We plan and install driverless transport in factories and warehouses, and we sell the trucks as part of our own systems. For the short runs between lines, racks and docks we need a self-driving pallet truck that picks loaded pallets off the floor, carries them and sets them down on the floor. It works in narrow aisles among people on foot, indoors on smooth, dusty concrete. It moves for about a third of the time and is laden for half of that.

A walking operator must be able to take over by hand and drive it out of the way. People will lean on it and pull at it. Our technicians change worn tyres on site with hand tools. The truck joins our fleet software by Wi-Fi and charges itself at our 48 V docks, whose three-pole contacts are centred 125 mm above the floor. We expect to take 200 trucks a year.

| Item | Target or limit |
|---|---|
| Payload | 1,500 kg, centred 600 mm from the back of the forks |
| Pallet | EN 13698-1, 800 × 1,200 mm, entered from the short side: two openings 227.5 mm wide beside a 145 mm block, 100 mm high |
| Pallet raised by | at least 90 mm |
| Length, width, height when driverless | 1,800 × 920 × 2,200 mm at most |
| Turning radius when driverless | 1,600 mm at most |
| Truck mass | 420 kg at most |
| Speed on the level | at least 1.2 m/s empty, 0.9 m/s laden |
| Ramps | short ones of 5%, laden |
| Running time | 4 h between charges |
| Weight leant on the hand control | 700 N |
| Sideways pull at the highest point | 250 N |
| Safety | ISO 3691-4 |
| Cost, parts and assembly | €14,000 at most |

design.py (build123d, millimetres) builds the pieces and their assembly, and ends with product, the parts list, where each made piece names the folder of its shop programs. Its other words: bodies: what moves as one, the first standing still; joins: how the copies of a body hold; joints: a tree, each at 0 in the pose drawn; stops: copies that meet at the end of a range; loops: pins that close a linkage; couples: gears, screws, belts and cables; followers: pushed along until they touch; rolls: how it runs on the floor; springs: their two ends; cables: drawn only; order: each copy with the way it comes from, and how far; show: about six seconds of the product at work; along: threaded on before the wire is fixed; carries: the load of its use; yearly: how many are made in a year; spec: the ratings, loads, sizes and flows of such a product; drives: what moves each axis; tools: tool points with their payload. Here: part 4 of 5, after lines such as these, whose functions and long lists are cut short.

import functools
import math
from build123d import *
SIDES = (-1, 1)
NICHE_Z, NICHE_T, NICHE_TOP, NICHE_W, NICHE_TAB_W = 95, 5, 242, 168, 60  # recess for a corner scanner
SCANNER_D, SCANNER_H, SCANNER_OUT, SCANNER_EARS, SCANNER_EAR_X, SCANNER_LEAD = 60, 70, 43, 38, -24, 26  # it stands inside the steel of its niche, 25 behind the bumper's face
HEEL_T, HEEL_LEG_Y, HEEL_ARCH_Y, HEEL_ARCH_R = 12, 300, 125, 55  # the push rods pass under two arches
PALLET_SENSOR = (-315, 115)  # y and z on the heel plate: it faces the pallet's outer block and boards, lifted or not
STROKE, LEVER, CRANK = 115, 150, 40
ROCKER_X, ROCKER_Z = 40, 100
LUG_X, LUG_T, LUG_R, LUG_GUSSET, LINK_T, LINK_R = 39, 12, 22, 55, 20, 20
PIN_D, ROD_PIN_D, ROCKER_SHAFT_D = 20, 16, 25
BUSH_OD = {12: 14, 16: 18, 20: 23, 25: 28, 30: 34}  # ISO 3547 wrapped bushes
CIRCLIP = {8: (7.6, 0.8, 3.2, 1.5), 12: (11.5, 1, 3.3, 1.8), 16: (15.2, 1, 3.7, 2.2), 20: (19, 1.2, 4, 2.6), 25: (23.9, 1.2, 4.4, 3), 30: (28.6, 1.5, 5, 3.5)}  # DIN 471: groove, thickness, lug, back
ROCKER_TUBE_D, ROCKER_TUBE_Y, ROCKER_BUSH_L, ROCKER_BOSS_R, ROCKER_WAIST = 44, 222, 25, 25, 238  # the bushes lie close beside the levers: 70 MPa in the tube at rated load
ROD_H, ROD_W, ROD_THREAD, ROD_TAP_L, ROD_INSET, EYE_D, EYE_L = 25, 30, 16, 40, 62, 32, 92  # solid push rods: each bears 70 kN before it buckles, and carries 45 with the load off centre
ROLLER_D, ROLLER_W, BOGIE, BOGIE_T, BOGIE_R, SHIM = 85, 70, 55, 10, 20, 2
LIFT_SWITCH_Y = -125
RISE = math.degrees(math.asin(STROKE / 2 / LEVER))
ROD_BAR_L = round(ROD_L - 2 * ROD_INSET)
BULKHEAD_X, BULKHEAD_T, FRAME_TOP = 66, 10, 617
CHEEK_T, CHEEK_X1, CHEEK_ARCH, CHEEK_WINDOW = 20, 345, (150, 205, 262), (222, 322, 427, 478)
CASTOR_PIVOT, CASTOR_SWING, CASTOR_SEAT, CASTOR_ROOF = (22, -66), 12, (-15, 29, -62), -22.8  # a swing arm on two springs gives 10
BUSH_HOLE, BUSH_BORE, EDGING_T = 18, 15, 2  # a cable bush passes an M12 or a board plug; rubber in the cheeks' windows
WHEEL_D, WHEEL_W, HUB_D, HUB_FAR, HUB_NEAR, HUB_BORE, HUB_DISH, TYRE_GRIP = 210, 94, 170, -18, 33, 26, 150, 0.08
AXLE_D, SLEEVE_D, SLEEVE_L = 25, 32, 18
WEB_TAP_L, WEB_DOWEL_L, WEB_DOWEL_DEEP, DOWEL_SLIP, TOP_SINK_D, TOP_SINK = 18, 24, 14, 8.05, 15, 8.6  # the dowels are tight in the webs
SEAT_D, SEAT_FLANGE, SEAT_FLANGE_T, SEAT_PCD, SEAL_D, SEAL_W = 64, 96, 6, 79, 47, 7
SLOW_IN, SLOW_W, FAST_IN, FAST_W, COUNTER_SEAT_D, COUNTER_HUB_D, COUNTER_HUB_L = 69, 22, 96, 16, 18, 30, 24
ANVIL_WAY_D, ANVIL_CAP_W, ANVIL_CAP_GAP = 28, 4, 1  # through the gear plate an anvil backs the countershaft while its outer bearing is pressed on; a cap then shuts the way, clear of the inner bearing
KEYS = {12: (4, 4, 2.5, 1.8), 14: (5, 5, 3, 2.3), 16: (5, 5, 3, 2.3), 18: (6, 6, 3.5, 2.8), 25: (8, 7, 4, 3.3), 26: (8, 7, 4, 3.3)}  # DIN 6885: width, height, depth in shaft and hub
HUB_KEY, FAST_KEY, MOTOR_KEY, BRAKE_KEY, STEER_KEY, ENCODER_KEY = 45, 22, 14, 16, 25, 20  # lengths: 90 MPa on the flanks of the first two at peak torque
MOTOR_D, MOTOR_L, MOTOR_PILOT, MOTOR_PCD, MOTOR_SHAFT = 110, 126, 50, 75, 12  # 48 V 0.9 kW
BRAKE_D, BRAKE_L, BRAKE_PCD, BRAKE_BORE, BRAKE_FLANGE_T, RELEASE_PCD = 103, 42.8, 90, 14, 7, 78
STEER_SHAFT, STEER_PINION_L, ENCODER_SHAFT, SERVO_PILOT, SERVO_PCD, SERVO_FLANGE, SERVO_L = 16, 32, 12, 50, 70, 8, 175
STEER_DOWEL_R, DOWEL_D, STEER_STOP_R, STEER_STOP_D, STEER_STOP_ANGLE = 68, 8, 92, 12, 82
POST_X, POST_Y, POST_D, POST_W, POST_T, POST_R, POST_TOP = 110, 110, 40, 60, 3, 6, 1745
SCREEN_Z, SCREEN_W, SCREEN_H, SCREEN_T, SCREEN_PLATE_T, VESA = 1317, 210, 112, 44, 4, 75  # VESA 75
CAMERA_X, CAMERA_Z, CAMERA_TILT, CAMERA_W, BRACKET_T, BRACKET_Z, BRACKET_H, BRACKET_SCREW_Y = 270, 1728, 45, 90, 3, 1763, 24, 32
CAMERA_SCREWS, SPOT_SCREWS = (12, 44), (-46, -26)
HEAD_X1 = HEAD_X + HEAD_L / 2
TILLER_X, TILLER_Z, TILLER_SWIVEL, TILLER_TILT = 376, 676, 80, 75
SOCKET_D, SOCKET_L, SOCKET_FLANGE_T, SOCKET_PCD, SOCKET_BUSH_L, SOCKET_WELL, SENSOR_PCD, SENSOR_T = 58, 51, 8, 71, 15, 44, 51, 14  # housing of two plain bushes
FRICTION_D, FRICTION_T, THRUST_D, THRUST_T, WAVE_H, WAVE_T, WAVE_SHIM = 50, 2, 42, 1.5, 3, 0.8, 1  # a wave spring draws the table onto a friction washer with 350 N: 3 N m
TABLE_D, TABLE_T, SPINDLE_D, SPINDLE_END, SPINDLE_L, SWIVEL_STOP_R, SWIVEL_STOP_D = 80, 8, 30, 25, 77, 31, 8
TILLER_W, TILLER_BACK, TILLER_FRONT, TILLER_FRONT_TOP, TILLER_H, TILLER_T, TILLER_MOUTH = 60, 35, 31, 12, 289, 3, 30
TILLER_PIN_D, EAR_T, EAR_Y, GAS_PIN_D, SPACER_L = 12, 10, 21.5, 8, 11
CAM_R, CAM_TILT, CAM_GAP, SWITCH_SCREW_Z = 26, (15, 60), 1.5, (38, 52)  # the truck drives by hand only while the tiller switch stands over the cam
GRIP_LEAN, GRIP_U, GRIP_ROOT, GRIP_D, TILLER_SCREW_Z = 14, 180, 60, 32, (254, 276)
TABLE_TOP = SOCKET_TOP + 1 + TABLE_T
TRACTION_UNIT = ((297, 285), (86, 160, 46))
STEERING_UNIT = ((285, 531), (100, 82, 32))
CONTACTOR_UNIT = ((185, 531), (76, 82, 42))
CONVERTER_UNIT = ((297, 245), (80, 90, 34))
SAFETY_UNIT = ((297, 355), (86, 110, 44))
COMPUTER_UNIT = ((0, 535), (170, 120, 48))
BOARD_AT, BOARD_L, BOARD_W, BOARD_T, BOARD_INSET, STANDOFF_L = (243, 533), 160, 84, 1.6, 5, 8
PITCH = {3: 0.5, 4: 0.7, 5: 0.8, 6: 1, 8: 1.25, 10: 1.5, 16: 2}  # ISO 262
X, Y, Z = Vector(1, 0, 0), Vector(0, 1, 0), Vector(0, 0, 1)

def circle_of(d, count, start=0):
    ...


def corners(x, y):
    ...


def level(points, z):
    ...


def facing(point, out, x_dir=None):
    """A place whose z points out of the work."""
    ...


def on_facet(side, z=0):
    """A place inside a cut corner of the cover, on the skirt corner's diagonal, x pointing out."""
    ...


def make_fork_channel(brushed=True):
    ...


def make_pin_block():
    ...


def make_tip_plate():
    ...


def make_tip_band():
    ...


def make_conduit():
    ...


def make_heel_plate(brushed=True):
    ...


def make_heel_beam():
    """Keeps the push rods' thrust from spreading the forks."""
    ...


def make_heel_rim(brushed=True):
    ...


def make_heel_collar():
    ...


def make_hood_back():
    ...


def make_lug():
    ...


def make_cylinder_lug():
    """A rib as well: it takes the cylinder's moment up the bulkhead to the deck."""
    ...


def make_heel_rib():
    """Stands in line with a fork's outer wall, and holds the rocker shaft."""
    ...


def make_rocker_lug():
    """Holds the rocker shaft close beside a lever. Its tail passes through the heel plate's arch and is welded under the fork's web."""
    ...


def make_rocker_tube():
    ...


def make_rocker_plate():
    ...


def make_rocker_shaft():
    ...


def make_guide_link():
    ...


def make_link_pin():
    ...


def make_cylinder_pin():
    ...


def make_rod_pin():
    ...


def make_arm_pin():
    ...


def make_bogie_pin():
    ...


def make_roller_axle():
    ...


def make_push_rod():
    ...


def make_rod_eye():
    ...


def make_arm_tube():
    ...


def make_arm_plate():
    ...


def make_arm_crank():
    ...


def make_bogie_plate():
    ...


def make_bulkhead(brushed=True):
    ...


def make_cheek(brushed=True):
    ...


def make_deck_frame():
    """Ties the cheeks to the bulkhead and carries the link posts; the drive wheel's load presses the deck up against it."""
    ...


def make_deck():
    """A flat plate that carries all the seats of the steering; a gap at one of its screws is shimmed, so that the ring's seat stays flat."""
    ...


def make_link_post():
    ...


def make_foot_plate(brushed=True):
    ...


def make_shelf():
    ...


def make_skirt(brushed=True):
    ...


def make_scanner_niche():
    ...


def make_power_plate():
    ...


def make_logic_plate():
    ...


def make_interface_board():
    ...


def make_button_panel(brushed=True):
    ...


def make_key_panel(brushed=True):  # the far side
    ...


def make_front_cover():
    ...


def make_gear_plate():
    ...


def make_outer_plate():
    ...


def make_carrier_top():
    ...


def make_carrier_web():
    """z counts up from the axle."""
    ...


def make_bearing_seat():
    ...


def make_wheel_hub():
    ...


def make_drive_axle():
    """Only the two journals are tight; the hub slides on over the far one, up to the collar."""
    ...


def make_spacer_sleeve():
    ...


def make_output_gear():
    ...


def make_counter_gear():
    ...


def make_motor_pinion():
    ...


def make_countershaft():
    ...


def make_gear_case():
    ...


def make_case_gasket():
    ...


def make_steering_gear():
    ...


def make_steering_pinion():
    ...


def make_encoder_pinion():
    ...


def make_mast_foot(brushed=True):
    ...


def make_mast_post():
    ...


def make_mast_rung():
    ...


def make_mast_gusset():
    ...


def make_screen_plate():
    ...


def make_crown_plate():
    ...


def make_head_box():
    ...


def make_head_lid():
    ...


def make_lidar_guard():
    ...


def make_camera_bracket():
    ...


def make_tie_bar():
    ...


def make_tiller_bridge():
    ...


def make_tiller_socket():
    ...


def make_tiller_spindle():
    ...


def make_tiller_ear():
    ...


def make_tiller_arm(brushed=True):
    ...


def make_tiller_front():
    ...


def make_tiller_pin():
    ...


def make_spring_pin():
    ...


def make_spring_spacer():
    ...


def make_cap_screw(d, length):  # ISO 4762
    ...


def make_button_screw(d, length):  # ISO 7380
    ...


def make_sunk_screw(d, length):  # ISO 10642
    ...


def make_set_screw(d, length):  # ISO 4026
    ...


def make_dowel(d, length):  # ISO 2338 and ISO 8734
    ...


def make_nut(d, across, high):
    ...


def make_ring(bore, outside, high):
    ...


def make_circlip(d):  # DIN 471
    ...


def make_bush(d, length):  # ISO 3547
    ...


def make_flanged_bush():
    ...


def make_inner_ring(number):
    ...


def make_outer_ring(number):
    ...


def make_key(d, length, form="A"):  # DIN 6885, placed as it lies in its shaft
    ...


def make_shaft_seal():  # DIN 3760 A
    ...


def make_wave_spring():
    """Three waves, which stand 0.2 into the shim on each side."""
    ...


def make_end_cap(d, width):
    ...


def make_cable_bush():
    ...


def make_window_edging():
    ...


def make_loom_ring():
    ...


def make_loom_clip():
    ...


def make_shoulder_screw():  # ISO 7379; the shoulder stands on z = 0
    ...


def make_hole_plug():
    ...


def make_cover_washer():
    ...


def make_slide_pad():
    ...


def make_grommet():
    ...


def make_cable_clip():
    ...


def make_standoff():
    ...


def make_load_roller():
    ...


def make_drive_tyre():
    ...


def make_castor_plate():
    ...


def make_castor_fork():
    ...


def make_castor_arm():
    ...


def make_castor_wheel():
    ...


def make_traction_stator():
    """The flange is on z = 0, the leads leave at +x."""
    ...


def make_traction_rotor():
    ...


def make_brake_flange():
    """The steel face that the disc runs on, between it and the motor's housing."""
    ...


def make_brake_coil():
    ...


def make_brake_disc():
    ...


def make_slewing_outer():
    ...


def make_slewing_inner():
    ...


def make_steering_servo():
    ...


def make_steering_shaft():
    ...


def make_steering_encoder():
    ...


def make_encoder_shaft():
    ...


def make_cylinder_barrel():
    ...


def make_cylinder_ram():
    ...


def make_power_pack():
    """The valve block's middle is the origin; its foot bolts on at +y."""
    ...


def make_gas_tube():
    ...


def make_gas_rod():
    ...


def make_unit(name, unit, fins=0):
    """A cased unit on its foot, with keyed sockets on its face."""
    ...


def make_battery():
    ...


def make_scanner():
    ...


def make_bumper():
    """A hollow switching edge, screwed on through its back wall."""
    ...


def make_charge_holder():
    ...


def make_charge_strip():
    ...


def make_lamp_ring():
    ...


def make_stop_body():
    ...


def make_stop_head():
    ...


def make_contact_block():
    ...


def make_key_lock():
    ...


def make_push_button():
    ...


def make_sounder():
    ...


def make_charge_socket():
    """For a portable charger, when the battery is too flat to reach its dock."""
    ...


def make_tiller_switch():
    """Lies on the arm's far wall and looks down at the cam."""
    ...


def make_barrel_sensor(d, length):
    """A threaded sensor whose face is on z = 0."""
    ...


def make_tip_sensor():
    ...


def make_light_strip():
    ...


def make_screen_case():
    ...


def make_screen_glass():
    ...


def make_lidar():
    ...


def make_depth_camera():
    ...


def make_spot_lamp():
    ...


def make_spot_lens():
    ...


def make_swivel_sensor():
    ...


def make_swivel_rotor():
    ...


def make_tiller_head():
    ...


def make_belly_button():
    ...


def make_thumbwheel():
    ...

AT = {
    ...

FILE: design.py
    "Cable bush": [facing((HEAD_X1 + BRACKET_T, 0, BRACKET_Z), X, Y), facing((HEAD_X1 - BUSH_HOLE, 0, POST_TOP), -Z, X), Pos(TILLER_X, 0, TABLE_TOP),
                   *[on_facet(s, NICHE_Z + SCANNER_LEAD) * facing((-NICHE_T, 0, 0), -X, Y) for s in SIDES]],
}


def copies(piece, name):
    return [place * piece for place in AT[name]]


if __name__ == "__main__":
    assembly = Compound(children=[
        *copies(make_bulkhead(), "Bulkhead"),  # Bulkhead
        *copies(make_cheek(), "Cheek"),  # Cheek
        *copies(make_deck(), "Deck"),  # Deck
        *copies(make_link_post(), "Link post"),  # Link post
        *copies(make_foot_plate(), "Foot plate"),  # Foot plate
        *copies(make_shelf(), "Shelf"),  # Shelf
        *copies(make_skirt(), "Skirt"),  # Skirt
        *copies(make_scanner_niche(), "Scanner niche"),  # Scanner niche
        *copies(make_fork_channel(), "Fork channel"),  # Fork channel
        *copies(make_tip_plate(), "Tip plate"),  # Tip plate
        *copies(make_tip_band(), "Tip band"),  # Tip band
        *copies(make_conduit(), "Conduit"),  # Conduit
        *copies(make_heel_plate(), "Heel plate"),  # Heel plate
        *copies(make_heel_rim(), "Heel rim"),  # Heel rim
        *copies(make_heel_rib(), "Heel rib"),  # Heel rib
        *copies(make_heel_beam(), "Heel beam"),  # Heel beam
        *copies(make_pin_block(), "Pin block"),  # Pin block
        *copies(make_lug(), "Lug"),  # Lug
        *copies(make_cylinder_lug(), "Cylinder lug"),  # Cylinder lug
        *copies(make_rocker_tube(), "Rocker tube"),  # Rocker tube
        *copies(make_rocker_plate(), "Rocker plate"),  # Rocker plate
        *copies(make_rocker_shaft(), "Rocker shaft"),  # Rocker shaft
        *copies(make_guide_link(), "Guide link"),  # Guide link
        *copies(make_link_pin(), "Link pin"),  # Link pin
        *copies(make_push_rod(), "Push rod"),  # Push rod
        *copies(make_rod_eye(), "Rod eye"),  # Rod eye
        *copies(make_rod_pin(), "Rod pin"),  # Rod pin
        *copies(make_arm_tube(), "Arm tube"),  # Arm tube
        *copies(make_arm_plate(), "Arm plate"),  # Arm plate
        *copies(make_arm_crank(), "Arm crank"),  # Arm crank
        *copies(make_arm_pin(), "Arm pin"),  # Arm pin
        *copies(make_bogie_plate(), "Bogie plate"),  # Bogie plate
        *copies(make_bogie_pin(), "Bogie pin"),  # Bogie pin
        *copies(make_roller_axle(), "Roller axle"),  # Roller axle
        *copies(make_gear_plate(), "Gear plate"),  # Gear plate
        *copies(make_outer_plate(), "Outer plate"),  # Outer plate
        *copies(make_carrier_top(), "Carrier top"),  # Carrier top
        *copies(make_bearing_seat(), "Bearing seat"),  # Bearing seat
        *copies(make_wheel_hub(), "Wheel hub"),  # Wheel hub
        *copies(make_drive_axle(), "Drive axle"),  # Drive axle
        *copies(make_spacer_sleeve(), "Spacer sleeve"),  # Spacer sleeve
        *copies(make_output_gear(), "Output gear"),  # Output gear
        *copies(make_countershaft(), "Countershaft"),  # Countershaft
        *copies(make_counter_gear(), "Counter gear"),  # Counter gear
        *copies(make_motor_pinion(), "Motor pinion"),  # Motor pinion
        *copies(make_case_gasket(), "Case gasket"),  # Case gasket
        *copies(make_gear_case(), "Gear case"),  # Gear case
        *copies(make_steering_gear(), "Steering gear"),  # Steering gear
        *copies(make_steering_pinion(), "Steering pinion"),  # Steering pinion
        *copies(make_encoder_pinion(), "Encoder pinion"),  # Encoder pinion
        *copies(make_mast_foot(), "Mast foot"),  # Mast foot
        *copies(make_mast_post(), "Mast post"),  # Mast post
        *copies(make_mast_rung(), "Mast rung"),  # Mast rung
        *copies(make_mast_gusset(), "Mast gusset"),  # Mast gusset
        *copies(make_screen_plate(), "Screen plate"),  # Screen plate
        *copies(make_crown_plate(), "Crown plate"),  # Crown plate
        *copies(make_head_box(), "Head box"),  # Head box
        *copies(make_head_lid(), "Head lid"),  # Head lid
        *copies(make_lidar_guard(), "Lidar guard"),  # Lidar guard
        *copies(make_camera_bracket(), "Camera bracket"),  # Camera bracket
        *copies(make_tie_bar(), "Tie bar"),  # Tie bar
        *copies(make_tiller_bridge(), "Tiller bridge"),  # Tiller bridge
        *copies(make_tiller_socket(), "Tiller socket"),  # Tiller socket
        *copies(make_tiller_spindle(), "Tiller spindle"),  # Tiller spindle
        *copies(make_tiller_ear(), "Tiller ear"),  # Tiller ear
        *copies(make_tiller_arm(), "Tiller arm"),  # Tiller arm
        *copies(make_tiller_front(), "Tiller front"),  # Tiller front
        *copies(make_tiller_pin(), "Tiller pin"),  # Tiller pin
        *copies(make_spring_pin(), "Spring pin"),  # Spring pin
        *copies(make_spring_spacer(), "Spring spacer"),  # Spring spacer
        *copies(make_logic_plate(), "Logic plate"),  # Logic plate
        *copies(make_power_plate(), "Power plate"),  # Power plate
        *copies(make_interface_board(), "Interface board"),  # Interface board
        *copies(make_button_panel(), "Button panel"),  # Button panel
        *copies(make_key_panel(), "Key panel"),  # Key panel
        *copies(make_front_cover(), "Front cover"),  # Front cover
        *copies(make_heel_collar(), "Heel collar"),  # Heel collar
        *copies(make_hood_back(), "Hood back"),  # Hood back
        *copies(make_rocker_lug(), "Rocker lug"),  # Rocker lug
        *copies(make_cylinder_pin(), "Cylinder pin"),  # Cylinder pin
        *copies(make_carrier_web(), "Carrier web"),  # Carrier web
        *copies(make_deck_frame(), "Deck frame"),  # Deck frame
        *copies(make_bush(PIN_D, CHEEK_T), "Cheek bush"),  # Cheek bush
        *copies(make_bush(PIN_D, LINK_T), "Link bush"),  # Link bush
        *copies(make_bush(PIN_D, LINK_T), "Arm bush"),  # Arm bush
        *copies(make_bush(ROD_PIN_D, LINK_T), "Rod bush"),  # Rod bush
        *copies(make_bush(ROCKER_SHAFT_D, ROCKER_BUSH_L), "Rocker bush"),  # Rocker bush
        *copies(make_bush(TILLER_PIN_D, EAR_T), "Ear bush"),  # Ear bush
        *copies(make_bush(SPINDLE_D, SOCKET_BUSH_L), "Swivel bush"),  # Swivel bush
        *copies(make_flanged_bush(), "Bogie bush"),  # Bogie bush
        *copies(make_circlip(PIN_D), "Arm circlip"),  # Arm circlip
        *copies(make_circlip(PIN_D), "Bogie circlip"),  # Bogie circlip
        *copies(make_circlip(PIN_D), "Roller circlip"),  # Roller circlip
        *copies(make_circlip(ROD_PIN_D), "Rod circlip"),  # Rod circlip
        *copies(make_circlip(ROCKER_SHAFT_D), "Rocker circlip"),  # Rocker circlip
        *copies(make_circlip(AXLE_D), "Axle circlip"),  # Axle circlip
        *copies(make_circlip(MOTOR_SHAFT), "Motor circlip"),  # Motor circlip
        *copies(make_circlip(STEER_SHAFT), "Steering circlip"),  # Steering circlip
        *copies(make_circlip(ENCODER_SHAFT), "Encoder circlip"),  # Encoder circlip
        *copies(make_circlip(SPINDLE_D), "Spindle circlip"),  # Spindle circlip
        *copies(make_circlip(TILLER_PIN_D), "Tiller circlip"),  # Tiller circlip
        *copies(make_circlip(GAS_PIN_D), "Spring circlip"),  # Spring circlip
        *copies(make_ring(PIN_D, 28, SHIM), "Bogie shim"),  # Bogie shim
        *copies(make_ring(PIN_D, 28, SHIM), "Roller shim"),  # Roller shim
        *copies(make_ring(15, 21, 1), "Counter shim"),  # Counter shim
        *copies(make_ring(PIN_D, 28, SHIM), "Link shim"),  # Link shim
        *copies(make_ring(ROD_PIN_D, 22, SHIM), "Rod shim"),  # Rod shim
        *copies(make_ring(SPINDLE_D, THRUST_D, WAVE_SHIM), "Swivel shim"),  # Swivel shim
        *copies(make_ring(SPINDLE_D + 1, THRUST_D, THRUST_T), "Thrust washer"),  # Thrust washer
        *copies(make_wave_spring(), "Wave spring"),  # Wave spring
        *copies(make_ring(SPINDLE_D + 1, FRICTION_D, FRICTION_T), "Friction washer"),  # Friction washer
        *copies(make_nut(ROD_THREAD, 24, 8), "Rod nut"),  # Rod nut
        *copies(make_inner_ring(6204), "Roller bearing inner"),  # Roller bearing inner
        *copies(make_outer_ring(6204), "Roller bearing outer"),  # Roller bearing outer
        *copies(make_inner_ring(6205), "Axle bearing inner"),  # Axle bearing inner
        *copies(make_outer_ring(6205), "Axle bearing outer"),  # Axle bearing outer
        *copies(make_inner_ring(6202), "Counter bearing inner"),  # Counter bearing inner
        *copies(make_outer_ring(6202), "Counter bearing outer"),  # Counter bearing outer
        *copies(make_key(HUB_BORE, HUB_KEY), "Hub key"),  # Hub key
        *copies(make_key(AXLE_D, SLOW_W, "B"), "Output key"),  # Output key
        *copies(make_key(COUNTER_SEAT_D, FAST_KEY), "Counter key"),  # Counter key
        *copies(make_key(MOTOR_SHAFT, MOTOR_KEY), "Motor key"),  # Motor key
        *copies(make_key(BRAKE_BORE, BRAKE_KEY), "Brake key"),  # Brake key
        *copies(make_key(STEER_SHAFT, STEER_KEY), "Steering key"),  # Steering key
        *copies(make_key(ENCODER_SHAFT, ENCODER_KEY), "Encoder key"),  # Encoder key
        *copies(make_shaft_seal(), "Shaft seal"),  # Shaft seal
        *copies(make_end_cap(SEAL_D, SEAL_W), "End cap"),  # End cap
        *copies(make_end_cap(ANVIL_WAY_D, ANVIL_CAP_W), "Counter cap"),  # Counter cap
        *copies(make_load_roller(), "Load roller"),  # Load roller
        *copies(make_drive_tyre(), "Drive tyre"),  # Drive tyre
        *copies(make_castor_plate(), "Castor plate"),  # Castor plate
        *copies(make_castor_fork(), "Castor fork"),  # Castor fork
        *copies(make_castor_arm(), "Castor arm"),  # Castor arm
        *copies(make_ring(11, 16, CASTOR_ROOF - CASTOR_SEAT[2]), "Castor spring"),  # Castor spring
        *copies(make_castor_wheel(), "Castor wheel"),  # Castor wheel
        *copies(make_traction_stator(), "Traction stator"),  # Traction stator
        *copies(make_traction_rotor(), "Traction rotor"),  # Traction rotor
        *copies(make_brake_coil(), "Brake coil"),  # Brake coil
        *copies(make_brake_disc(), "Brake disc"),  # Brake disc
        *copies(make_brake_flange(), "Brake flange"),  # Brake flange
        *copies(make_slewing_outer(), "Slewing outer"),  # Slewing outer
        *copies(make_slewing_inner(), "Slewing inner"),  # Slewing inner
        *copies(make_steering_servo(), "Steering servo"),  # Steering servo
        *copies(make_steering_shaft(), "Steering shaft"),  # Steering shaft
        *copies(make_steering_encoder(), "Steering encoder"),  # Steering encoder
        *copies(make_encoder_shaft(), "Encoder shaft"),  # Encoder shaft
        *copies(make_cylinder_barrel(), "Cylinder barrel"),  # Cylinder barrel
        *copies(make_cylinder_ram(), "Cylinder ram"),  # Cylinder ram
        *copies(make_power_pack(), "Power pack"),  # Power pack
        *copies(make_gas_tube(), "Gas tube"),  # Gas tube
        *copies(make_gas_rod(), "Gas rod"),  # Gas rod
        *copies(make_battery(), "Battery"),  # Battery
        *copies(make_unit("Traction controller", TRACTION_UNIT), "Traction controller"),  # Traction controller
        *copies(make_unit("Steering controller", STEERING_UNIT), "Steering controller"),  # Steering controller
        *copies(make_unit("Main contactor", CONTACTOR_UNIT), "Main contactor"),  # Main contactor
        *copies(make_unit("Converter", CONVERTER_UNIT), "Converter"),  # Converter
        *copies(make_unit("Safety controller", SAFETY_UNIT), "Safety controller"),  # Safety controller
        *copies(make_unit("Computer", COMPUTER_UNIT, 6), "Computer"),  # Computer
        *copies(make_standoff(), "Standoff"),  # Standoff
        *copies(make_scanner(), "Scanner"),  # Scanner
        *copies(make_lidar(), "Lidar"),  # Lidar
        *copies(make_depth_camera(), "Depth camera"),  # Depth camera
        *copies(make_spot_lamp(), "Spot lamp"),  # Spot lamp
        *copies(make_spot_lens(), "Spot lens"),  # Spot lens
        *copies(make_screen_case(), "Screen case"),  # Screen case
        *copies(make_screen_glass(), "Screen glass"),  # Screen glass
        *copies(make_light_strip(), "Light strip"),  # Light strip
        *copies(make_lamp_ring(), "Lamp ring"),  # Lamp ring
        *copies(make_tip_sensor(), "Tip sensor"),  # Tip sensor
        *copies(make_barrel_sensor(12, 32), "Pallet sensor"),  # Pallet sensor
        *copies(make_nut(12, 18, 6), "Pallet sensor nut"),  # Pallet sensor nut
        *copies(make_barrel_sensor(12, 32), "Lift switch"),  # Lift switch
        *copies(make_nut(12, 18, 6), "Lift switch nut"),  # Lift switch nut
        *copies(make_bumper(), "Bumper"),  # Bumper
        *copies(make_charge_holder(), "Charge holder"),  # Charge holder
        *copies(make_charge_strip(), "Charge strip"),  # Charge strip
        *copies(make_stop_body(), "Stop body"),  # Stop body
        *copies(make_stop_head(), "Stop head"),  # Stop head
        *copies(make_ring(22, 29, 6), "Stop nut"),  # Stop nut
        *copies(make_contact_block(), "Stop contacts"),  # Stop contacts
        *copies(make_stop_body(), "Key switch body"),  # Key switch body
        *copies(make_key_lock(), "Key switch lock"),  # Key switch lock
        *copies(make_ring(22, 29, 6), "Key switch nut"),  # Key switch nut
        *copies(make_contact_block(), "Key switch contacts"),  # Key switch contacts
        *copies(make_push_button(), "Push button"),  # Push button
        *copies(make_nut(22, 25, 3), "Button nut"),  # Button nut
        *copies(make_sounder(), "Sounder"),  # Sounder
        *copies(make_nut(22, 25, 3), "Sounder nut"),  # Sounder nut
        *copies(make_charge_socket(), "Charge socket"),  # Charge socket
        *copies(make_nut(22, 25, 3), "Charge socket nut"),  # Charge socket nut
        *copies(make_tiller_switch(), "Tiller switch"),  # Tiller switch
        *copies(make_swivel_sensor(), "Swivel sensor"),  # Swivel sensor
        *copies(make_swivel_rotor(), "Swivel rotor"),  # Swivel rotor
        *copies(make_tiller_head(), "Tiller head"),  # Tiller head
        *copies(make_belly_button(), "Belly button"),  # Belly button
        *copies(make_thumbwheel(), "Thumbwheel"),  # Thumbwheel
        *copies(make_cap_screw(8, 12), "Castor screw"),  # Castor screw
        *copies(make_cap_screw(10, 25), "Deck screw"),  # Deck screw
        *copies(make_ring(10.5, 20, 2), "Deck washer"),  # Deck washer
        *copies(make_cap_screw(8, 30), "Web screw"),  # Web screw
        *copies(make_cap_screw(8, 20), "Top screw"),  # Top screw
        *copies(make_cap_screw(4, 20), "Tip sensor screw"),  # Tip sensor screw
        *copies(make_sunk_screw(6, 12), "Seat screw"),  # Seat screw
        *copies(make_cap_screw(6, 25), "Motor screw"),  # Motor screw
        *copies(make_cap_screw(5, 60), "Brake screw"),  # Brake screw
        *copies(make_cap_screw(6, 25), "Case screw"),  # Case screw
        *copies(make_cap_screw(5, 30), "Ring screw"),  # Ring screw
        *copies(make_cap_screw(5, 50), "Carrier screw"),  # Carrier screw
        *copies(make_cap_screw(5, 20), "Servo screw"),  # Servo screw
        *copies(make_sunk_screw(10, 30), "Mast screw"),  # Mast screw
        *copies(make_sunk_screw(10, 30), "Tie screw"),  # Tie screw
        *copies(make_sunk_screw(5, 20), "Socket screw"),  # Socket screw
        *copies(make_cap_screw(3, 20), "Swivel screw"),  # Swivel screw
        *copies(make_cap_screw(8, 30), "Pump screw"),  # Pump screw
        *copies(make_cap_screw(8, 12), "Battery screw"),  # Battery screw
        *copies(make_cap_screw(6, 25), "Plate screw"),  # Plate screw
        *copies(make_cap_screw(4, 8), "Unit screw"),  # Unit screw
        *copies(make_cap_screw(3, 6), "Board screw"),  # Board screw
        *copies(make_cap_screw(4, 8), "Scanner screw"),  # Scanner screw
        *copies(make_button_screw(4, 10), "Screen screw"),  # Screen screw
        *copies(make_button_screw(3, 8), "Strip screw"),  # Strip screw
        *copies(make_button_screw(4, 8), "Lidar screw"),  # Lidar screw
        *copies(make_button_screw(4, 8), "Bracket screw"),  # Bracket screw
        *copies(make_button_screw(4, 10), "Camera screw"),  # Camera screw
        *copies(make_button_screw(6, 16), "Head screw"),  # Head screw
        *copies(make_button_screw(5, 8), "Bumper screw"),  # Bumper screw
        *copies(make_button_screw(5, 8), "Charge screw"),  # Charge screw
        *copies(make_button_screw(5, 8), "Panel screw"),  # Panel screw
        *copies(make_button_screw(5, 12), "Cover screw"),  # Cover screw
        *copies(make_cover_washer(), "Cover washer"),  # Cover washer
        *copies(make_cable_bush(), "Cable bush"),  # Cable bush
        *copies(make_set_screw(4, 6), "Swivel set screw"),  # Swivel set screw
        *copies(make_dowel(6, 20), "Case dowel"),  # Case dowel

        *copies(make_dowel(DOWEL_D, WEB_DOWEL_L), "Web dowel"),  # Web dowel
        *copies(make_dowel(8, 30), "Steering dowel"),  # Steering dowel
        *copies(make_dowel(STEER_STOP_D, 30), "Steering stop"),  # Steering stop
        *copies(make_dowel(SWIVEL_STOP_D, 12), "Swivel stop"),  # Swivel stop
        *copies(make_grommet(), "Grommet"),  # Grommet
        *copies(make_cable_clip(), "Cable clip"),  # Cable clip
        *copies(make_cap_screw(4, 8), "Clip screw"),  # Clip screw
        *copies(make_loom_ring(), "Loom ring"),  # Loom ring
        *copies(make_loom_clip(), "Loom clip"),  # Loom clip
        *copies(make_cap_screw(5, 6), "Loom screw"),  # Loom screw
        *copies(make_window_edging(), "Window edging"),  # Window edging
        *copies(make_cap_screw(5, 12), "Keeper screw"),  # Keeper screw
        *copies(make_button_screw(3, 10), "Switch screw"),  # Switch screw
        *copies(make_shoulder_screw(), "Hood screw"),  # Hood screw
        *copies(make_hole_plug(), "Hole plug"),  # Hole plug
        *copies(make_slide_pad(), "Slide pad"),  # Slide pad
        *copies(make_dowel(8, 50), "Spring dowel"),  # Spring dowel
    ])


# ---------------------------------------------------------------- pieces

MILD, STRONG, SHEET, CARBON = "mild steel S235", "structural steel S355", "steel DC01", "steel C45"
ALLOY, CASED, STAINLESS, ALU = "alloy steel 42CrMo4", "case-hardening steel 16MnCr5", "stainless steel 304", "aluminium 6061-T6"
BLACK, SILVER, ZINC, BLUED = "#1d1e20 paint", "#c4c8cf paint", "zinc steel", "blackened steel"
PLASTIC, GREY, RED, TYRE = "black plastic", "grey plastic", "#d2262b plastic", "#b4542a plastic"
CASTOR_NAME = "swivel castor 74 x 30, polyurethane, 250 kg, with sprung swing arm: travel 10, 300 to 550 N"
MOTOR_NAME = "brushless motor 48 V 0.9 kW 3000 rpm with two-output safety encoder and rear shaft"
BRAKE_NAME = "spring-applied brake 8 N m, 24 V, 7.5 kJ a stop, bore 14, 103 x 49.8, with steel flange and two release screws"  # twice the pull of a 5% slope, and too little to tip the empty truck
RING_NAME = "crossed roller bearing 80 x 165 x 22, both rings counterbored, static 50.9 kN"
SERVO_NAME = "servo motor 48 V 200 W 3000 rpm with encoder and planetary reducer 40:1"
ENCODER_NAME = "multi-turn absolute safety encoder 58 mm, keyed 12 mm shaft, 24 V, CAN and safe SSI outputs"
CYLINDER_NAME = "hydraulic cylinder 40/25, stroke 115, 200 bar, single-acting, with breather, cross tube and spherical rod eye"
GAS_NAME = "gas spring with eyes 8/18, stroke 40, length 170, 450 N"
SPOT_NAME, SCREEN_NAME, CHARGE_NAME = "blue spot lamp 24 V 6 W", "touch screen 8 inch, 24 V 8 W, VESA 75", "charging contact plate 3 poles, 48 V 50 A"
PALLET_NAME, SWITCH_NAME = "photoelectric sensor M12, 24 V", "inductive safety switch M12, 24 V, 4 mm, two channels"
STOP_NAME, KEY_NAME = "emergency stop for a 22 mm hole, 24 V, two NC contacts", "key switch for a 22 mm hole, 60 V 1 A, off - automatic - manual, two mode channels"
BUTTON_NAME, SWIVEL_NAME = "stainless push button for a 22 mm hole, 24 V", "absolute hollow-shaft angle encoder, bore 25, 24 V, CAN, two channels"
HEAD_NAME = "tiller head 24 V CAN with thumbwheels, lift and horn buttons, and a belly button on two hard-wired NC contacts"
SOUNDER_NAME, INLET_NAME = "warning sounder for a 22 mm hole, 24 V 1.2 W, 95 dB", "charging socket for a 22 mm hole, 60 V 15 A, touch-safe, with cap"


def made(folder, material, finish, threads=None):
    return {"folder": folder, "material": material, "finish": finish, **({"threads": threads} if threads else {})}


def sold(name, material, finish, grams, threads=None):
    return {"bought": name, "material": material, "finish": finish, "grams": grams, **({"threads": threads} if threads else {})}


def threaded(d, pitch, z0, z1, male=True):
    return [{"male": male, "d": d, "pitch": pitch, "from": [0, 0, z0], "to": [0, 0, z1]}]


def tapped(d, points, way, depth):
    return [{"male": False, "d": d, "pitch": PITCH[d], "from": list(p), "to": list(Vector(p) + way * depth)} for p in points]


def fine_taps(points, depth):
    return [{"male": False, "d": 12, "pitch": 1, "from": list(p), "to": list(Vector(p) + X * depth)} for p in points]


def case_threads(screws):
    return [hole for s in SIDES for hole in tapped(4, [(x, s * CAMERA_W / 2, 0) for x in screws], Y * -s, 8)]


def circlip(d):
    floor, t = CIRCLIP[d][:2]
    return {**sold(f"shaft circlip DIN 471 {d} x {t}, groove {floor} x {t + 0.1:.1f}", "spring steel", BLUED, round(d * d / 300, 1)), "flexible": True}


def bush(d, length):
    return sold(f"PTFE-lined bush ISO 3547 {d} x {BUSH_OD[d]} x {length}", MILD, "bronze", round((BUSH_OD[d] ** 2 - d * d) * length * 0.006, 1))


def key(d, length, form="A"):
    w, high = KEYS[d][:2]
    return sold(f"key DIN 6885 {form} {w} x {high} x {length}", CARBON, "steel", round(w * high * length * 0.0073, 1))


PIECES = {
    "Bulkhead": made("bulkhead", MILD, BLACK, fine_taps([(BULKHEAD_X, LIFT_SWITCH_Y, ROCKER_Z + z) for z in (0, STROKE)], BULKHEAD_T)),
    "Cheek": made("cheek", MILD, BLACK),
    "Deck": made("deck", MILD, BLACK),
    "Link post": made("link_post", STRONG, BLACK),
    "Foot plate": made("foot_plate", MILD, BLACK),
    "Shelf": made("shelf", MILD, BLACK),
    "Skirt": made("skirt", MILD, BLACK),
    "Scanner niche": made("scanner_niche", MILD, BLACK),
    "Fork channel": made("fork_channel", STRONG, BLACK),
    "Tip plate": made("tip_plate", STRONG, BLACK),
    "Tip band": made("tip_band", MILD, BLACK),
    "Conduit": made("conduit", MILD, BLACK),
    "Heel plate": made("heel_plate", STRONG, BLACK, fine_taps([(0, *PALLET_SENSOR)], HEEL_T)),
    "Heel rim": made("heel_rim", MILD, BLACK),
    "Heel rib": made("heel_rib", STRONG, BLACK),
    "Heel beam": made("heel_beam", STRONG, BLACK),
    "Pin block": made("pin_block", STRONG, BLACK),
    "Lug": made("lug", STRONG, BLACK),
    "Cylinder lug": made("cylinder_lug", STRONG, BLACK),
    "Rocker tube": made("rocker_tube", STRONG, BLACK),
    "Rocker plate": made("rocker_plate", STRONG, BLACK),
    "Rocker shaft": made("rocker_shaft", ALLOY, BLUED),
    "Guide link": made("guide_link", STRONG, BLACK),
    "Link pin": made("link_pin", ALLOY, BLUED),
    "Push rod": made("push_rod", STRONG, ZINC, tapped(ROD_THREAD, [(0, 0, -ROD_BAR_L / 2)], Z, ROD_TAP_L) + tapped(ROD_THREAD, [(0, 0, ROD_BAR_L / 2)], -Z, ROD_TAP_L)),
    "Rod eye": made("rod_eye", ALLOY, ZINC, threaded(ROD_THREAD, PITCH[ROD_THREAD], EYE_L, EYE_L / 2 - 6)),
    "Rod pin": made("rod_pin", ALLOY, BLUED),
    "Arm tube": made("arm_tube", STRONG, BLACK),
    "Arm plate": made("arm_plate", STRONG, BLACK),
    "Arm crank": made("arm_crank", STRONG, BLACK),
    "Arm pin": made("arm_pin", ALLOY, BLUED),
    "Bogie plate": made("bogie_plate", STRONG, ZINC),
    "Bogie pin": made("bogie_pin", ALLOY, BLUED),
    "Roller axle": made("roller_axle", ALLOY, BLUED),
    "Gear plate": made("gear_plate", STRONG, BLACK),
    "Outer plate": made("outer_plate", STRONG, BLACK),
    "Carrier top": made("carrier_top", STRONG, BLACK),
    "Bearing seat": made("bearing_seat", CARBON, BLUED),
    "Wheel hub": made("wheel_hub", CARBON, BLUED),
    "Drive axle": made("drive_axle", ALLOY, BLUED),
    "Spacer sleeve": made("spacer_sleeve", ALLOY, BLUED),
    "Output gear": made("output_gear", CASED, BLUED),
    "Countershaft": made("countershaft", CASED, BLUED),
    "Counter gear": made("counter_gear", CASED, BLUED),
    "Motor pinion": made("motor_pinion", CASED, BLUED),
    "Case gasket": made("case_gasket", "card", "#4f7f5a card"),
    "Gear case": made("gear_case", "aluminium A356", "cast aluminium"),
    "Steering gear": made("steering_gear", ALLOY, BLUED),
    "Steering pinion": made("steering_pinion", CASED, BLUED),
    "Encoder pinion": made("encoder_pinion", "acetal (POM)", "white plastic"),
    "Mast foot": made("mast_foot", MILD, BLACK),
    "Mast post": made("mast_post", MILD, BLACK),
    "Mast rung": made("mast_rung", MILD, BLACK),
    "Mast gusset": made("mast_gusset", MILD, BLACK),
    "Screen plate": made("screen_plate", MILD, BLACK),
    "Crown plate": made("crown_plate", MILD, BLACK),
    "Head box": made("head_box", MILD, BLACK),
    "Head lid": made("head_lid", MILD, BLACK),
    "Lidar guard": made("lidar_guard", MILD, BLACK),
    "Camera bracket": made("camera_bracket", MILD, BLACK),
    "Tie bar": made("tie_bar", MILD, SILVER),
    "Tiller bridge": made("tiller_bridge", STRONG, SILVER),
    "Tiller socket": made("tiller_socket", CARBON, ZINC),
    "Tiller spindle": made("tiller_spindle", STRONG, BLACK),
    "Tiller ear": made("tiller_ear", STRONG, BLACK),
    "Tiller arm": made("tiller_arm", MILD, BLACK),
    "Tiller front": made("tiller_front", MILD, BLACK),
    "Tiller pin": made("tiller_pin", ALLOY, BLUED),
    "Spring pin": made("spring_pin", ALLOY, BLUED),
    "Spring spacer": made("spring_spacer", "acetal (POM)", "black plastic"),
    "Logic plate": made("logic_plate", "aluminium 5052-H32", "aluminium"),
    "Power plate": made("power_plate", "aluminium 5052-H32", "aluminium"),
    "Interface board": made("interface_board", "FR4", "green plastic"),
    "Button panel": made("button_panel", MILD, BLACK),
    "Key panel": made("key_panel", MILD, BLACK),
    "Front cover": made("front_cover", "ABS", SILVER),
    "Heel collar": made("heel_collar", MILD, BLACK),
    "Hood back": made("hood_back", MILD, BLACK),
    "Rocker lug": made("rocker_lug", STRONG, BLACK),
    "Cylinder pin": made("cylinder_pin", ALLOY, BLUED),
    "Carrier web": made("carrier_web", STRONG, BLACK),
    "Deck frame": made("deck_frame", STRONG, BLACK),
    "Cheek bush": bush(PIN_D, CHEEK_T),
    "Link bush": bush(PIN_D, LINK_T),
    "Arm bush": bush(PIN_D, LINK_T),
    "Rod bush": bush(ROD_PIN_D, LINK_T),
    "Rocker bush": bush(ROCKER_SHAFT_D, ROCKER_BUSH_L),
    "Ear bush": bush(TILLER_PIN_D, EAR_T),
    "Swivel bush": bush(SPINDLE_D, SOCKET_BUSH_L),
    "Bogie bush": sold("flanged composite bush 20 x 23 x 11.5, flange 30", MILD, "bronze", 12),
    "Arm circlip": circlip(PIN_D),
    "Bogie circlip": circlip(PIN_D),
    "Roller circlip": circlip(PIN_D),
    "Rod circlip": circlip(ROD_PIN_D),
    "Rocker circlip": circlip(ROCKER_SHAFT_D),
    "Axle circlip": circlip(AXLE_D),
    "Motor circlip": circlip(MOTOR_SHAFT),
    "Steering circlip": circlip(STEER_SHAFT),
    "Encoder circlip": circlip(ENCODER_SHAFT),
    "Spindle circlip": circlip(SPINDLE_D),
    "Tiller circlip": circlip(TILLER_PIN_D),
    "Spring circlip": circlip(GAS_PIN_D),
    "Bogie shim": sold("shim ring 20 x 28 x 2, steel, DIN 988", MILD, "steel", 4.7),
    "Roller shim": sold("shim ring 20 x 28 x 2, steel, DIN 988", MILD, "steel", 4.7),
    "Counter shim": sold("shim ring 15 x 21 x 1, steel, DIN 988", MILD, "steel", 1.3),
    "Link shim": sold("shim ring 20 x 28 x 2, steel, DIN 988", MILD, "steel", 4.7),
    "Rod shim": sold("shim ring 16 x 22 x 2, steel, DIN 988", MILD, "steel", 2.8),
    "Swivel shim": sold("shim ring 30 x 42 x 1, steel, DIN 988", MILD, "steel", 5.3),
    "Thrust washer": sold("PTFE-lined thrust washer 31 x 42 x 1.5", MILD, "bronze", 7),
    "Wave spring": {**sold("wave spring washer 30.5 x 39 x 0.8, three waves, free height 3.8, 350 N at 3", "spring steel", BLUED, 2.9), "flexible": True},
    "Friction washer": sold("friction washer 31 x 50 x 2, moulded brake lining", "phenolic laminate", "#5a4632 plastic", 4),
    "Rod nut": {"bought": "ISO4035 M16"},
    "Roller bearing inner": {"bought": "BEARING 6204"},
    "Roller bearing outer": {"bought": "BEARING 6204"},
    "Axle bearing inner": {"bought": "BEARING 6205"},
    "Axle bearing outer": {"bought": "BEARING 6205"},
    "Counter bearing inner": {"bought": "BEARING 6202"},
    "Counter bearing outer": {"bought": "BEARING 6202"},
    "Hub key": key(HUB_BORE, HUB_KEY),
    "Output key": key(AXLE_D, SLOW_W, "B"),
    "Counter key": key(COUNTER_SEAT_D, FAST_KEY),
    "Motor key": key(MOTOR_SHAFT, MOTOR_KEY),
    "Brake key": key(BRAKE_BORE, BRAKE_KEY),
    "Steering key": key(STEER_SHAFT, STEER_KEY),
    "Encoder key": key(ENCODER_SHAFT, ENCODER_KEY),
    "Shaft seal": sold("rotary shaft seal 32 x 47 x 7, type A, nbr", "rubber", "black rubber", 16),
    "End cap": sold("sealing end cap 47 x 7, nbr", "rubber", "black rubber", 14),
    "Counter cap": sold("sealing end cap 28 x 4, nbr", "rubber", "black rubber", 4),
    "Load roller": sold("polyurethane load roller 85 x 70, bored for 6204", MILD, TYRE, 1250),
    "Drive tyre": sold("polyurethane press-on tyre 210 x 94 x 170", MILD, TYRE, 2900),
    "Castor plate": sold(CASTOR_NAME, MILD, ZINC, 420),
    "Castor fork": sold(CASTOR_NAME, MILD, ZINC, 400),
    "Castor arm": sold(CASTOR_NAME, MILD, ZINC, 140),
    "Castor spring": sold(CASTOR_NAME, "spring steel", ZINC, 16),
    "Castor wheel": sold(CASTOR_NAME, MILD, TYRE, 420),
    "Traction stator": sold(MOTOR_NAME, ALU, "dark grey paint", 4300, tapped(6, level(circle_of(MOTOR_PCD, 4, 45), 0), -Z, 14) + tapped(5, level(circle_of(BRAKE_PCD, 3, 60), -MOTOR_L), Z, 15)),
    "Traction rotor": sold(MOTOR_NAME, CARBON, "steel", 1600),
    "Brake coil": sold(BRAKE_NAME, MILD, ZINC, 1356),
    "Brake disc": sold(BRAKE_NAME, MILD, BLUED, 144),
    "Brake flange": sold(BRAKE_NAME, CARBON, "steel", 410),
    "Slewing outer": sold(RING_NAME, "bearing steel 100Cr6", "steel", 1479),
    "Slewing inner": sold(RING_NAME, "bearing steel 100Cr6", "steel", 1121),
    "Steering servo": sold(SERVO_NAME, ALU, "dark grey paint", 2100),
    "Steering shaft": sold(SERVO_NAME, CARBON, "steel", 150),
    "Steering encoder": sold(ENCODER_NAME, ALU, "aluminium", 330),
    "Encoder shaft": sold(ENCODER_NAME, STAINLESS, "steel", 78),
    "Cylinder barrel": sold(CYLINDER_NAME, STRONG, BLACK, 1900),
    "Cylinder ram": sold(CYLINDER_NAME, CARBON, "chrome", 1000),
    "Power pack": sold("hydraulic power pack 48 V 0.8 kW, 1.5 L/min, 170 bar, with relay, check, relief and normally closed 24 V lowering valves, and a pressure-compensated 4 L/min lowering throttle", ALU, "grey paint", 7500),
    "Gas tube": sold(GAS_NAME, MILD, BLACK, 85),
    "Gas rod": sold(GAS_NAME, CARBON, "chrome", 40),
    "Battery": sold("LiFePO4 battery 48 V 23 Ah with fuse 100 A, auxiliary socket fused 10 A, protection board, switched charge port, service charge socket fused 15 A, thermistor and CAN", SHEET, "dark blue paint", 12500),
    "Traction controller": sold("brushless motor controller 48 V 80 A with safe torque off, brake output and emergency reverse input", ALU, "aluminium", 900),
    "Steering controller": sold("servo controller 48 V 20 A with safe torque off", ALU, "aluminium", 320),
    "Main contactor": sold("contactor 48 V 100 A, coil 24 V, with outlets fused 60 A, 30 A and 20 A", "PA6", PLASTIC, 380),
    "Converter": sold("DC converter 48 V to 24 V 10 A with input fuse and enable input", ALU, "aluminium", 340),
    "Safety controller": sold("safety controller 24 V 6 W, PL d, with encoder inputs, field switching, Ethernet and two relay outputs 2 A, each with two force-guided contacts", "PC", "yellow plastic", 350),
    "Computer": sold("fanless navigation computer 24 V 25 W with CAN, Ethernet and Wi-Fi", ALU, "dark grey paint", 1200),
    "Standoff": sold("hexagon standoff M3 x 8, male and female", "brass C360", "brass", 2, threaded(3, 0.5, 0, -5) + tapped(3, [(0, 0, STANDOFF_L)], -Z, 6)),
    "Scanner": sold("safety laser scanner 24 V 4 W, 270 degrees, protective field to 3 m", "PC", PLASTIC, 230),
    "Lidar": sold("navigation lidar 24 V 8 W, 360 degrees", ALU, PLASTIC, 420),
    "Depth camera": sold("depth camera 24 V 5 W", ALU, PLASTIC, 430, case_threads(CAMERA_SCREWS)),
    "Spot lamp": sold(SPOT_NAME, ALU, PLASTIC, 220, case_threads(SPOT_SCREWS)),
    "Spot lens": sold(SPOT_NAME, "PC", "#2f6f9f plastic", 25),
    "Screen case": sold(SCREEN_NAME, ALU, PLASTIC, 850, tapped(4, [(0, y, z) for y, z in corners(VESA / 2, VESA / 2)], X, 9)),
    "Screen glass": sold(SCREEN_NAME, "glass", "#1b2430 plastic", 85),
    "Light strip": sold("LED light bar 24 V 3 W, 305 long", "PC", "#46d964 plastic", 70),
    "Lamp ring": sold("self-adhesive LED ring 24 V 3 W, 172 across", "PC", "white plastic", 35),
    "Tip sensor": sold("fork tip safety distance sensor 24 V 1 W, wide beam, two channels", "PC", PLASTIC, 45),
    "Pallet sensor": sold(PALLET_NAME, "brass C360", "nickel", 25, threaded(12, 1, 0, -32)),
    "Pallet sensor nut": {"bought": "ISO4035 M12x1"},
    "Lift switch": sold(SWITCH_NAME, "brass C360", "nickel", 25, threaded(12, 1, 0, -32)),
    "Lift switch nut": {"bought": "ISO4035 M12x1"},
    "Bumper": sold("hollow safety bumper edge 55 x 23.5, switches at 3, travel 14, 24 V, two channels, bent to order", "rubber", "black rubber", 1000),
    "Charge holder": sold(CHARGE_NAME, "PA6", PLASTIC, 200),
    "Charge strip": sold(CHARGE_NAME, "copper", "nickel", 85),
    "Stop body": sold(STOP_NAME, "PA6", PLASTIC, 14, threaded(22, 1.5, -0.5, -13)),
    "Stop head": sold(STOP_NAME, "PA6", RED, 14),
    "Stop nut": sold(STOP_NAME, "PA6", GREY, 4, threaded(22, 1.5, 0, 6, False)),
    "Stop contacts": sold(STOP_NAME, "PA6", GREY, 28),
    "Key switch body": sold(KEY_NAME, "PA6", PLASTIC, 12, threaded(22, 1.5, -0.5, -13)),
    "Key switch lock": sold(KEY_NAME, "zinc", "chrome", 24),
    "Key switch nut": sold(KEY_NAME, "PA6", GREY, 3, threaded(22, 1.5, 0, 6, False)),
    "Key switch contacts": sold(KEY_NAME, "PA6", GREY, 20),
    "Push button": sold(BUTTON_NAME, STAINLESS, "stainless steel", 30, threaded(22, 1, 0, -16)),
    "Button nut": sold(BUTTON_NAME, STAINLESS, "stainless steel", 3.5, threaded(22, 1, 0, 3, False)),
    "Sounder": sold(SOUNDER_NAME, "PA6", PLASTIC, 20, threaded(22, 1, 0, -16)),
    "Sounder nut": sold(SOUNDER_NAME, "PA6", PLASTIC, 1, threaded(22, 1, 0, 3, False)),
    "Charge socket": sold(INLET_NAME, "PA6", PLASTIC, 22, threaded(22, 1, 0, -16)),
    "Charge socket nut": sold(INLET_NAME, "PA6", PLASTIC, 1, threaded(22, 1, 0, 3, False)),
    "Tiller switch": sold("inductive safety switch 24 V, 2 mm, two channels, block 32 x 12 x 10", "PBT-GF30", PLASTIC, 12, tapped(3, [(0, TILLER_W / 2 - TILLER_T, z) for z in SWITCH_SCREW_Z], -Y, 8)),
    "Swivel sensor": sold(SWIVEL_NAME, ALU, PLASTIC, 60),
    "Swivel rotor": sold(SWIVEL_NAME, ALU, "aluminium", 35, tapped(4, [(-SPINDLE_END / 2, 0, -SENSOR_T - 5.5)], -X, 6)),
    "Tiller head": sold(HEAD_NAME, "PA6-GF30", PLASTIC, 1350, tapped(6, [(TILLER_T - TILLER_BACK, 0, z) for z in TILLER_SCREW_Z], X, 16)),
    "Belly button": sold(HEAD_NAME, "PA6", RED, 60),
    "Thumbwheel": sold(HEAD_NAME, "PA6", GREY, 30),
    "Castor screw": {"bought": "ISO4762 M8x12"},
    "Deck screw": {"bought": "ISO4762 M10x25"},
    "Deck washer": {"bought": "ISO7089 M10"},
    "Web screw": {"bought": "ISO4762 M8x30"},
    "Top screw": {"bought": "ISO4762 M8x20"},
    "Tip sensor screw": {"bought": "ISO4762 M4x20"},
    "Seat screw": {"bought": "ISO10642 M6x12"},
    "Motor screw": {"bought": "ISO4762 M6x25"},
    "Brake screw": {"bought": "ISO4762 M5x60"},
    "Case screw": {"bought": "ISO4762 M6x25"},
    "Ring screw": {"bought": "ISO4762 M5x30"},
    "Carrier screw": {"bought": "ISO4762 M5x50"},
    "Servo screw": {"bought": "ISO4762 M5x20"},
    "Mast screw": {"bought": "ISO10642 M10x30"},
    "Tie screw": {"bought": "ISO10642 M10x30"},
    "Socket screw": {"bought": "ISO10642 M5x20"},
    "Swivel screw": {"bought": "ISO4762 M3x20"},
    "Pump screw": {"bought": "ISO4762 M8x30"},
    "Battery screw": {"bought": "ISO4762 M8x12"},
    "Plate screw": {"bought": "ISO4762 M6x25"},
    "Unit screw": {"bought": "ISO4762 M4x8"},
    "Board screw": {"bought": "ISO4762 M3x6"},
    "Scanner screw": {"bought": "ISO4762 M4x8"},
    "Screen screw": {"bought": "ISO7380 M4x10", "finish": BLUED},
    "Strip screw": {"bought": "ISO7380 M3x8", "finish": BLUED},
    "Lidar screw": {"bought": "ISO7380 M4x8", "finish": BLUED},
    "Bracket screw": {"bought": "ISO7380 M4x8", "finish": BLUED},
    "Camera screw": {"bought": "ISO7380 M4x10", "finish": BLUED},
    "Head screw": {"bought": "ISO7380 M6x16", "finish": BLUED},
    "Bumper screw": {"bought": "ISO7380 M5x8", "finish": BLUED},
    "Charge screw": {"bought": "ISO7380 M5x8", "finish": BLUED},
    "Panel screw": {"bought": "ISO7380 M5x8", "finish": BLUED},
    "Cover screw": {"bought": "ISO7380 M5x12"},
    "Cover washer": sold("domed finishing washer 5.3 x 30 x 3", ALU, "aluminium", 4.2),
    "Cable bush": sold("push-in cable bush for an 18 mm hole, bore 15", "rubber", "black rubber", 0.9),
    "Swivel set screw": {"bought": "ISO4026 M4x6"},
    "Case dowel": {"bought": "ISO2338 6x20"},
    "Web dowel": {"bought": "ISO2338 8x24"},
    "Steering dowel": {"bought": "ISO2338 8x30"},
    "Steering stop": sold("hardened dowel pin ISO 8734 12 x 30", "bearing steel 100Cr6", "steel", 26),
    "Swivel stop": sold("hardened dowel pin ISO 8734 8 x 12", "bearing steel 100Cr6", "steel", 4.6),
    "Grommet": sold("push-in rubber grommet for a 30 mm hole, bore 25", "rubber", "black rubber", 4),
    "Cable clip": sold("nylon P-clip for a 4 mm cable, hole M4", "PA6", PLASTIC, 0.8),
    "Clip screw": {"bought": "ISO4762 M4x8"},
    "Loom ring": sold("screw-on cable ring 56 x 50, hole M5", "PA6", PLASTIC, 9),
    "Loom clip": sold("nylon P-clip for an 18 mm bundle, hole M5", "PA6", PLASTIC, 2),
    "Loom screw": {"bought": "ISO4762 M5x6"},
    "Window edging": sold("rubber edge protector for 20 mm plate, 290 long", "rubber", "black rubber", 18),
    "Keeper screw": {"bought": "ISO4762 M5x12"},
    "Switch screw": {"bought": "ISO7380 M3x10", "finish": BLUED},
    "Hood screw": sold("shoulder screw ISO 7379, shoulder 8 x 4, thread M6", ALLOY, BLUED, 8, threaded(6, 1, 0, -9.5)),
    "Hole plug": sold("flush plug for a 15 mm hole", "rubber", "black rubber", 1),
    "Slide pad": sold("self-adhesive nylon slide pad 40 x 12 x 2", "PA6", PLASTIC, 1.1),
    "Spring dowel": {"bought": "ISO2338 8x50"},
}


# ---------------------------------------------------------------- bodies, joins and joints

def every(*names):
    return [f"{name}-{k + 1}" for name in names for k in range(len(AT[name]))]


def some(name, *numbers):
    return [f"{name}-{k}" for k in numbers]


def share(k, count, *names):
    """The k-th of so many equal shares of each piece's copies, from 1."""
    return [copy for name in names for copy in every(name)[(k - 1) * len(AT[name]) // count:k * len(AT[name]) // count]]


def joined(how, copies, hosts):
    copies, hosts = [every(c) if isinstance(c, str) else c for c in (copies, hosts)]
    count = max(len(copies), len(hosts))
    return [[copies[k * len(copies) // count], hosts[k * len(hosts) // count], how] for k in range(count)]


def link_pins(*numbers):
    return some("Link pin", *numbers) + some("Keeper screw", *numbers)


def hinge(name, on, moves, at, axis, span=None, **more):
    return {"name": name, "type": "hinge", "on": on, "moves": moves, "at": list(at), "axis": list(axis), **({"range": list(span)} if span else {}), **more}


def side_view(spot, y=0):
    return [spot[0], y, spot[1]]


PAIR = ((1, -1), (2, 1))  # number and side
BODIES = {
    "frame": ["Bulkhead-1"],
    "forks": every("Fork channel", "Tip plate", "Tip band", "Conduit", "Pin block", "Heel plate", "Heel collar", "Heel rib", "Heel beam", "Lug", "Rocker lug", "Rocker shaft", "Rocker circlip", "Arm pin", "Arm circlip",
                   "Tip sensor", "Tip sensor screw", "Pallet sensor", "Pallet sensor nut", "Cable clip", "Clip screw", "Slide pad", "Hole plug") + link_pins(1, 2, 3) + share(1, 3, "Link shim"),
    "hood": every("Heel rim", "Hood back"),
    "rocker": every("Rocker tube", "Rocker plate", "Rocker bush") + link_pins(6, 7) + share(3, 3, "Link shim") + share(2, 2, "Rod pin", "Rod circlip", "Rod shim"),
    "barrel": every("Cylinder barrel"), "ram": every("Cylinder ram"),
    **{f"link {k}": share(k, 2, "Guide link", "Link bush") for k, _ in PAIR},
    **{f"rod {k}": share(k, 2, "Push rod", "Rod eye", "Rod nut", "Rod bush") for k, _ in PAIR},
    **{f"arm {k}": share(k, 2, "Arm tube", "Arm plate", "Arm crank", "Arm bush", "Bogie pin", "Bogie circlip", "Bogie shim") + share(k, 4, "Rod pin", "Rod circlip", "Rod shim") for k, _ in PAIR},
    **{f"bogie {k}": share(k, 2, "Bogie plate", "Bogie bush", "Roller axle", "Roller circlip", "Roller shim", "Roller bearing inner") for k, _ in PAIR},
    **{f"roller {k}": share(k, 4, "Load roller", "Roller bearing outer") for k in (1, 2, 3, 4)},
    **{f"castor {k}": some("Castor fork", k) for k, _ in PAIR}, **{f"castor arm {k}": some("Castor arm", k) for k, _ in PAIR}, **{f"castor wheel {k}": some("Castor wheel", k) for k, _ in PAIR},
    "carrier": every("Gear plate", "Outer plate", "Carrier top", "Carrier web", "Web screw", "Top screw", "Web dowel", "Bearing seat", "Seat screw", "Axle bearing outer", "Shaft seal", "End cap", "Counter bearing outer", "Counter cap",
                     "Traction stator", "Motor screw", "Brake flange", "Brake coil", "Brake screw", "Case gasket", "Gear case", "Case screw", "Case dowel", "Steering gear", "Steering dowel", "Slewing inner", "Carrier screw") + some("Steering stop", 1),
    "drive wheel": every("Wheel hub", "Drive tyre", "Drive axle", "Hub key", "Axle circlip", "Axle bearing inner", "Output gear", "Output key", "Spacer sleeve"),
    "countershaft": every("Countershaft", "Counter gear", "Counter key", "Counter shim", "Counter bearing inner"),
    "rotor": every("Traction rotor", "Motor pinion", "Motor key", "Motor circlip", "Brake disc", "Brake key"),
    "steering pinion": every("Steering shaft", "Steering pinion", "Steering key", "Steering circlip"),
    "encoder pinion": every("Encoder shaft", "Encoder pinion", "Encoder key", "Encoder circlip"),
    "spindle": every("Tiller spindle", "Tiller ear", "Ear bush", "Swivel shim", "Wave spring", "Spindle circlip", "Swivel rotor", "Swivel set screw", "Spring dowel") + some("Spring spacer", 1, 2) + some("Cable bush", 3),
    "tiller": every("Tiller arm", "Tiller front", "Tiller pin", "Tiller circlip", "Spring pin", "Spring circlip", "Tiller head", "Belly button", "Thumbwheel", "Head screw", "Tiller switch", "Switch screw") + some("Spring spacer", 3, 4, 5, 6),
    "gas tube": every("Gas tube"), "gas rod": every("Gas rod"),
}

WELDS = [
    ("Cheek", "Bulkhead"), ("Deck frame", "Bulkhead"), ("Deck frame", "Cheek"), ("Link post", "Deck frame"), ("Shelf", "Bulkhead"), ("Shelf", "Cheek"), ("Foot plate", "Bulkhead"), ("Foot plate", "Cheek"), ("Skirt", "Bulkhead"),
    ("Skirt", "Cheek"), ("Skirt", "Foot plate"), ("Skirt", "Shelf"), ("Scanner niche", "Skirt"), ("Cylinder lug", "Bulkhead"),
    ("Fork channel", "Heel plate"), ("Heel collar", "Heel plate"), ("Hood back", "Heel rim"), ("Tip plate", "Fork channel"), ("Tip band", "Tip plate"), ("Tip band", "Fork channel"), ("Conduit", "Fork channel"), ("Pin block", "Fork channel"),
    ("Lug", "Heel plate"), ("Heel rib", "Heel plate"), ("Heel beam", "Heel plate"), ("Heel beam", "Heel rib"), ("Rocker lug", "Heel plate"), ("Rocker lug", "Heel beam"), ("Rocker lug", "Fork channel"),
    ("Rocker plate", "Rocker tube"), ("Arm plate", "Arm tube"), ("Arm crank", "Arm tube"),
    ("Mast post", "Mast foot"), ("Mast gusset", "Mast foot"), *[(name, [post]) for name in ("Mast rung", "Mast gusset") for post in every("Mast post")], ("Screen plate", "Mast post"), ("Crown plate", "Mast post"),
    ("Head box", "Crown plate"), ("Head lid", "Head box"), ("Lidar guard", "Head lid"), ("Tiller bridge", "Tie bar"), ("Tiller ear", "Tiller spindle"), ("Tiller front", "Tiller arm"),
]
PRESSED = [
    ("Cheek bush", "Cheek"), ("Link bush", "Guide link"), ("Arm bush", "Arm tube"), ("Rod bush", "Rod eye"), ("Rocker bush", "Rocker tube"), ("Ear bush", "Tiller ear"), ("Bogie bush", "Bogie plate"),
    ("Roller bearing outer", "Load roller"), ("Axle bearing inner", "Drive axle"), ("Counter bearing inner", "Countershaft"), ("Swivel bush", "Tiller socket"),
    ("Shaft seal", some("Bearing seat", 1)), ("End cap", some("Bearing seat", 2)), ("Counter cap", "Gear plate"), ("Drive tyre", "Wheel hub"), ("Case dowel", "Gear plate"), ("Web dowel", "Carrier web"), ("Steering dowel", "Carrier top"),
    (some("Steering stop", 1), "Steering gear"), (some("Steering stop", 2, 3), "Deck"), ("Swivel stop", "Tiller socket"), ("Spring dowel", "Tiller ear"),
    ("Rod pin", some("Arm crank", 2, 3) + some("Rocker plate", 1, 3)), ("Arm pin", some("Pin block", 1, 4)),
    ("Bogie pin", some("Arm plate", 1, 4)), ("Roller axle", some("Bogie plate", 1, 4)), ("Tiller pin", "Tiller arm"), ("Spring pin", "Tiller arm"),
    ("Cable bush", every("Head box", "Crown plate", "Tiller spindle", "Scanner niche")), (some("Grommet", 1, 2, 3), "Bulkhead"), (some("Grommet", 4), some("Cheek", 1)),
    ("Window edging", "Cheek"), ("Hole plug", "Heel plate"),
]
CLIPPED = [
    ("Rod circlip", "Rod pin"), ("Arm circlip", "Arm pin"), ("Bogie circlip", "Bogie pin"), ("Roller circlip", "Roller axle"), ("Rocker circlip", "Rocker shaft"), ("Axle circlip", "Drive axle"),
    ("Motor circlip", "Traction rotor"), ("Steering circlip", "Steering shaft"), ("Encoder circlip", "Encoder shaft"), ("Spindle circlip", "Tiller spindle"), ("Tiller circlip", "Tiller pin"), ("Spring circlip", "Spring pin"),
]
GLUED = [("Lamp ring", "Front cover"), ("Slide pad", "Heel collar"), ("Friction washer", "Tiller socket"), ("Charge strip", "Charge holder")]  # the strips come fixed in their bought holder
# Screws in the drive unit, the steering, the mast and the tiller go in with medium thread locker; the gear case is packed with grease.
JOINS = [join for how, pairs in (("weld", WELDS), ("press", PRESSED), ("snap", CLIPPED), ("glue", GLUED)) for pair in pairs for join in joined(how, *pair)]

SWING = (0, 2 * RISE)
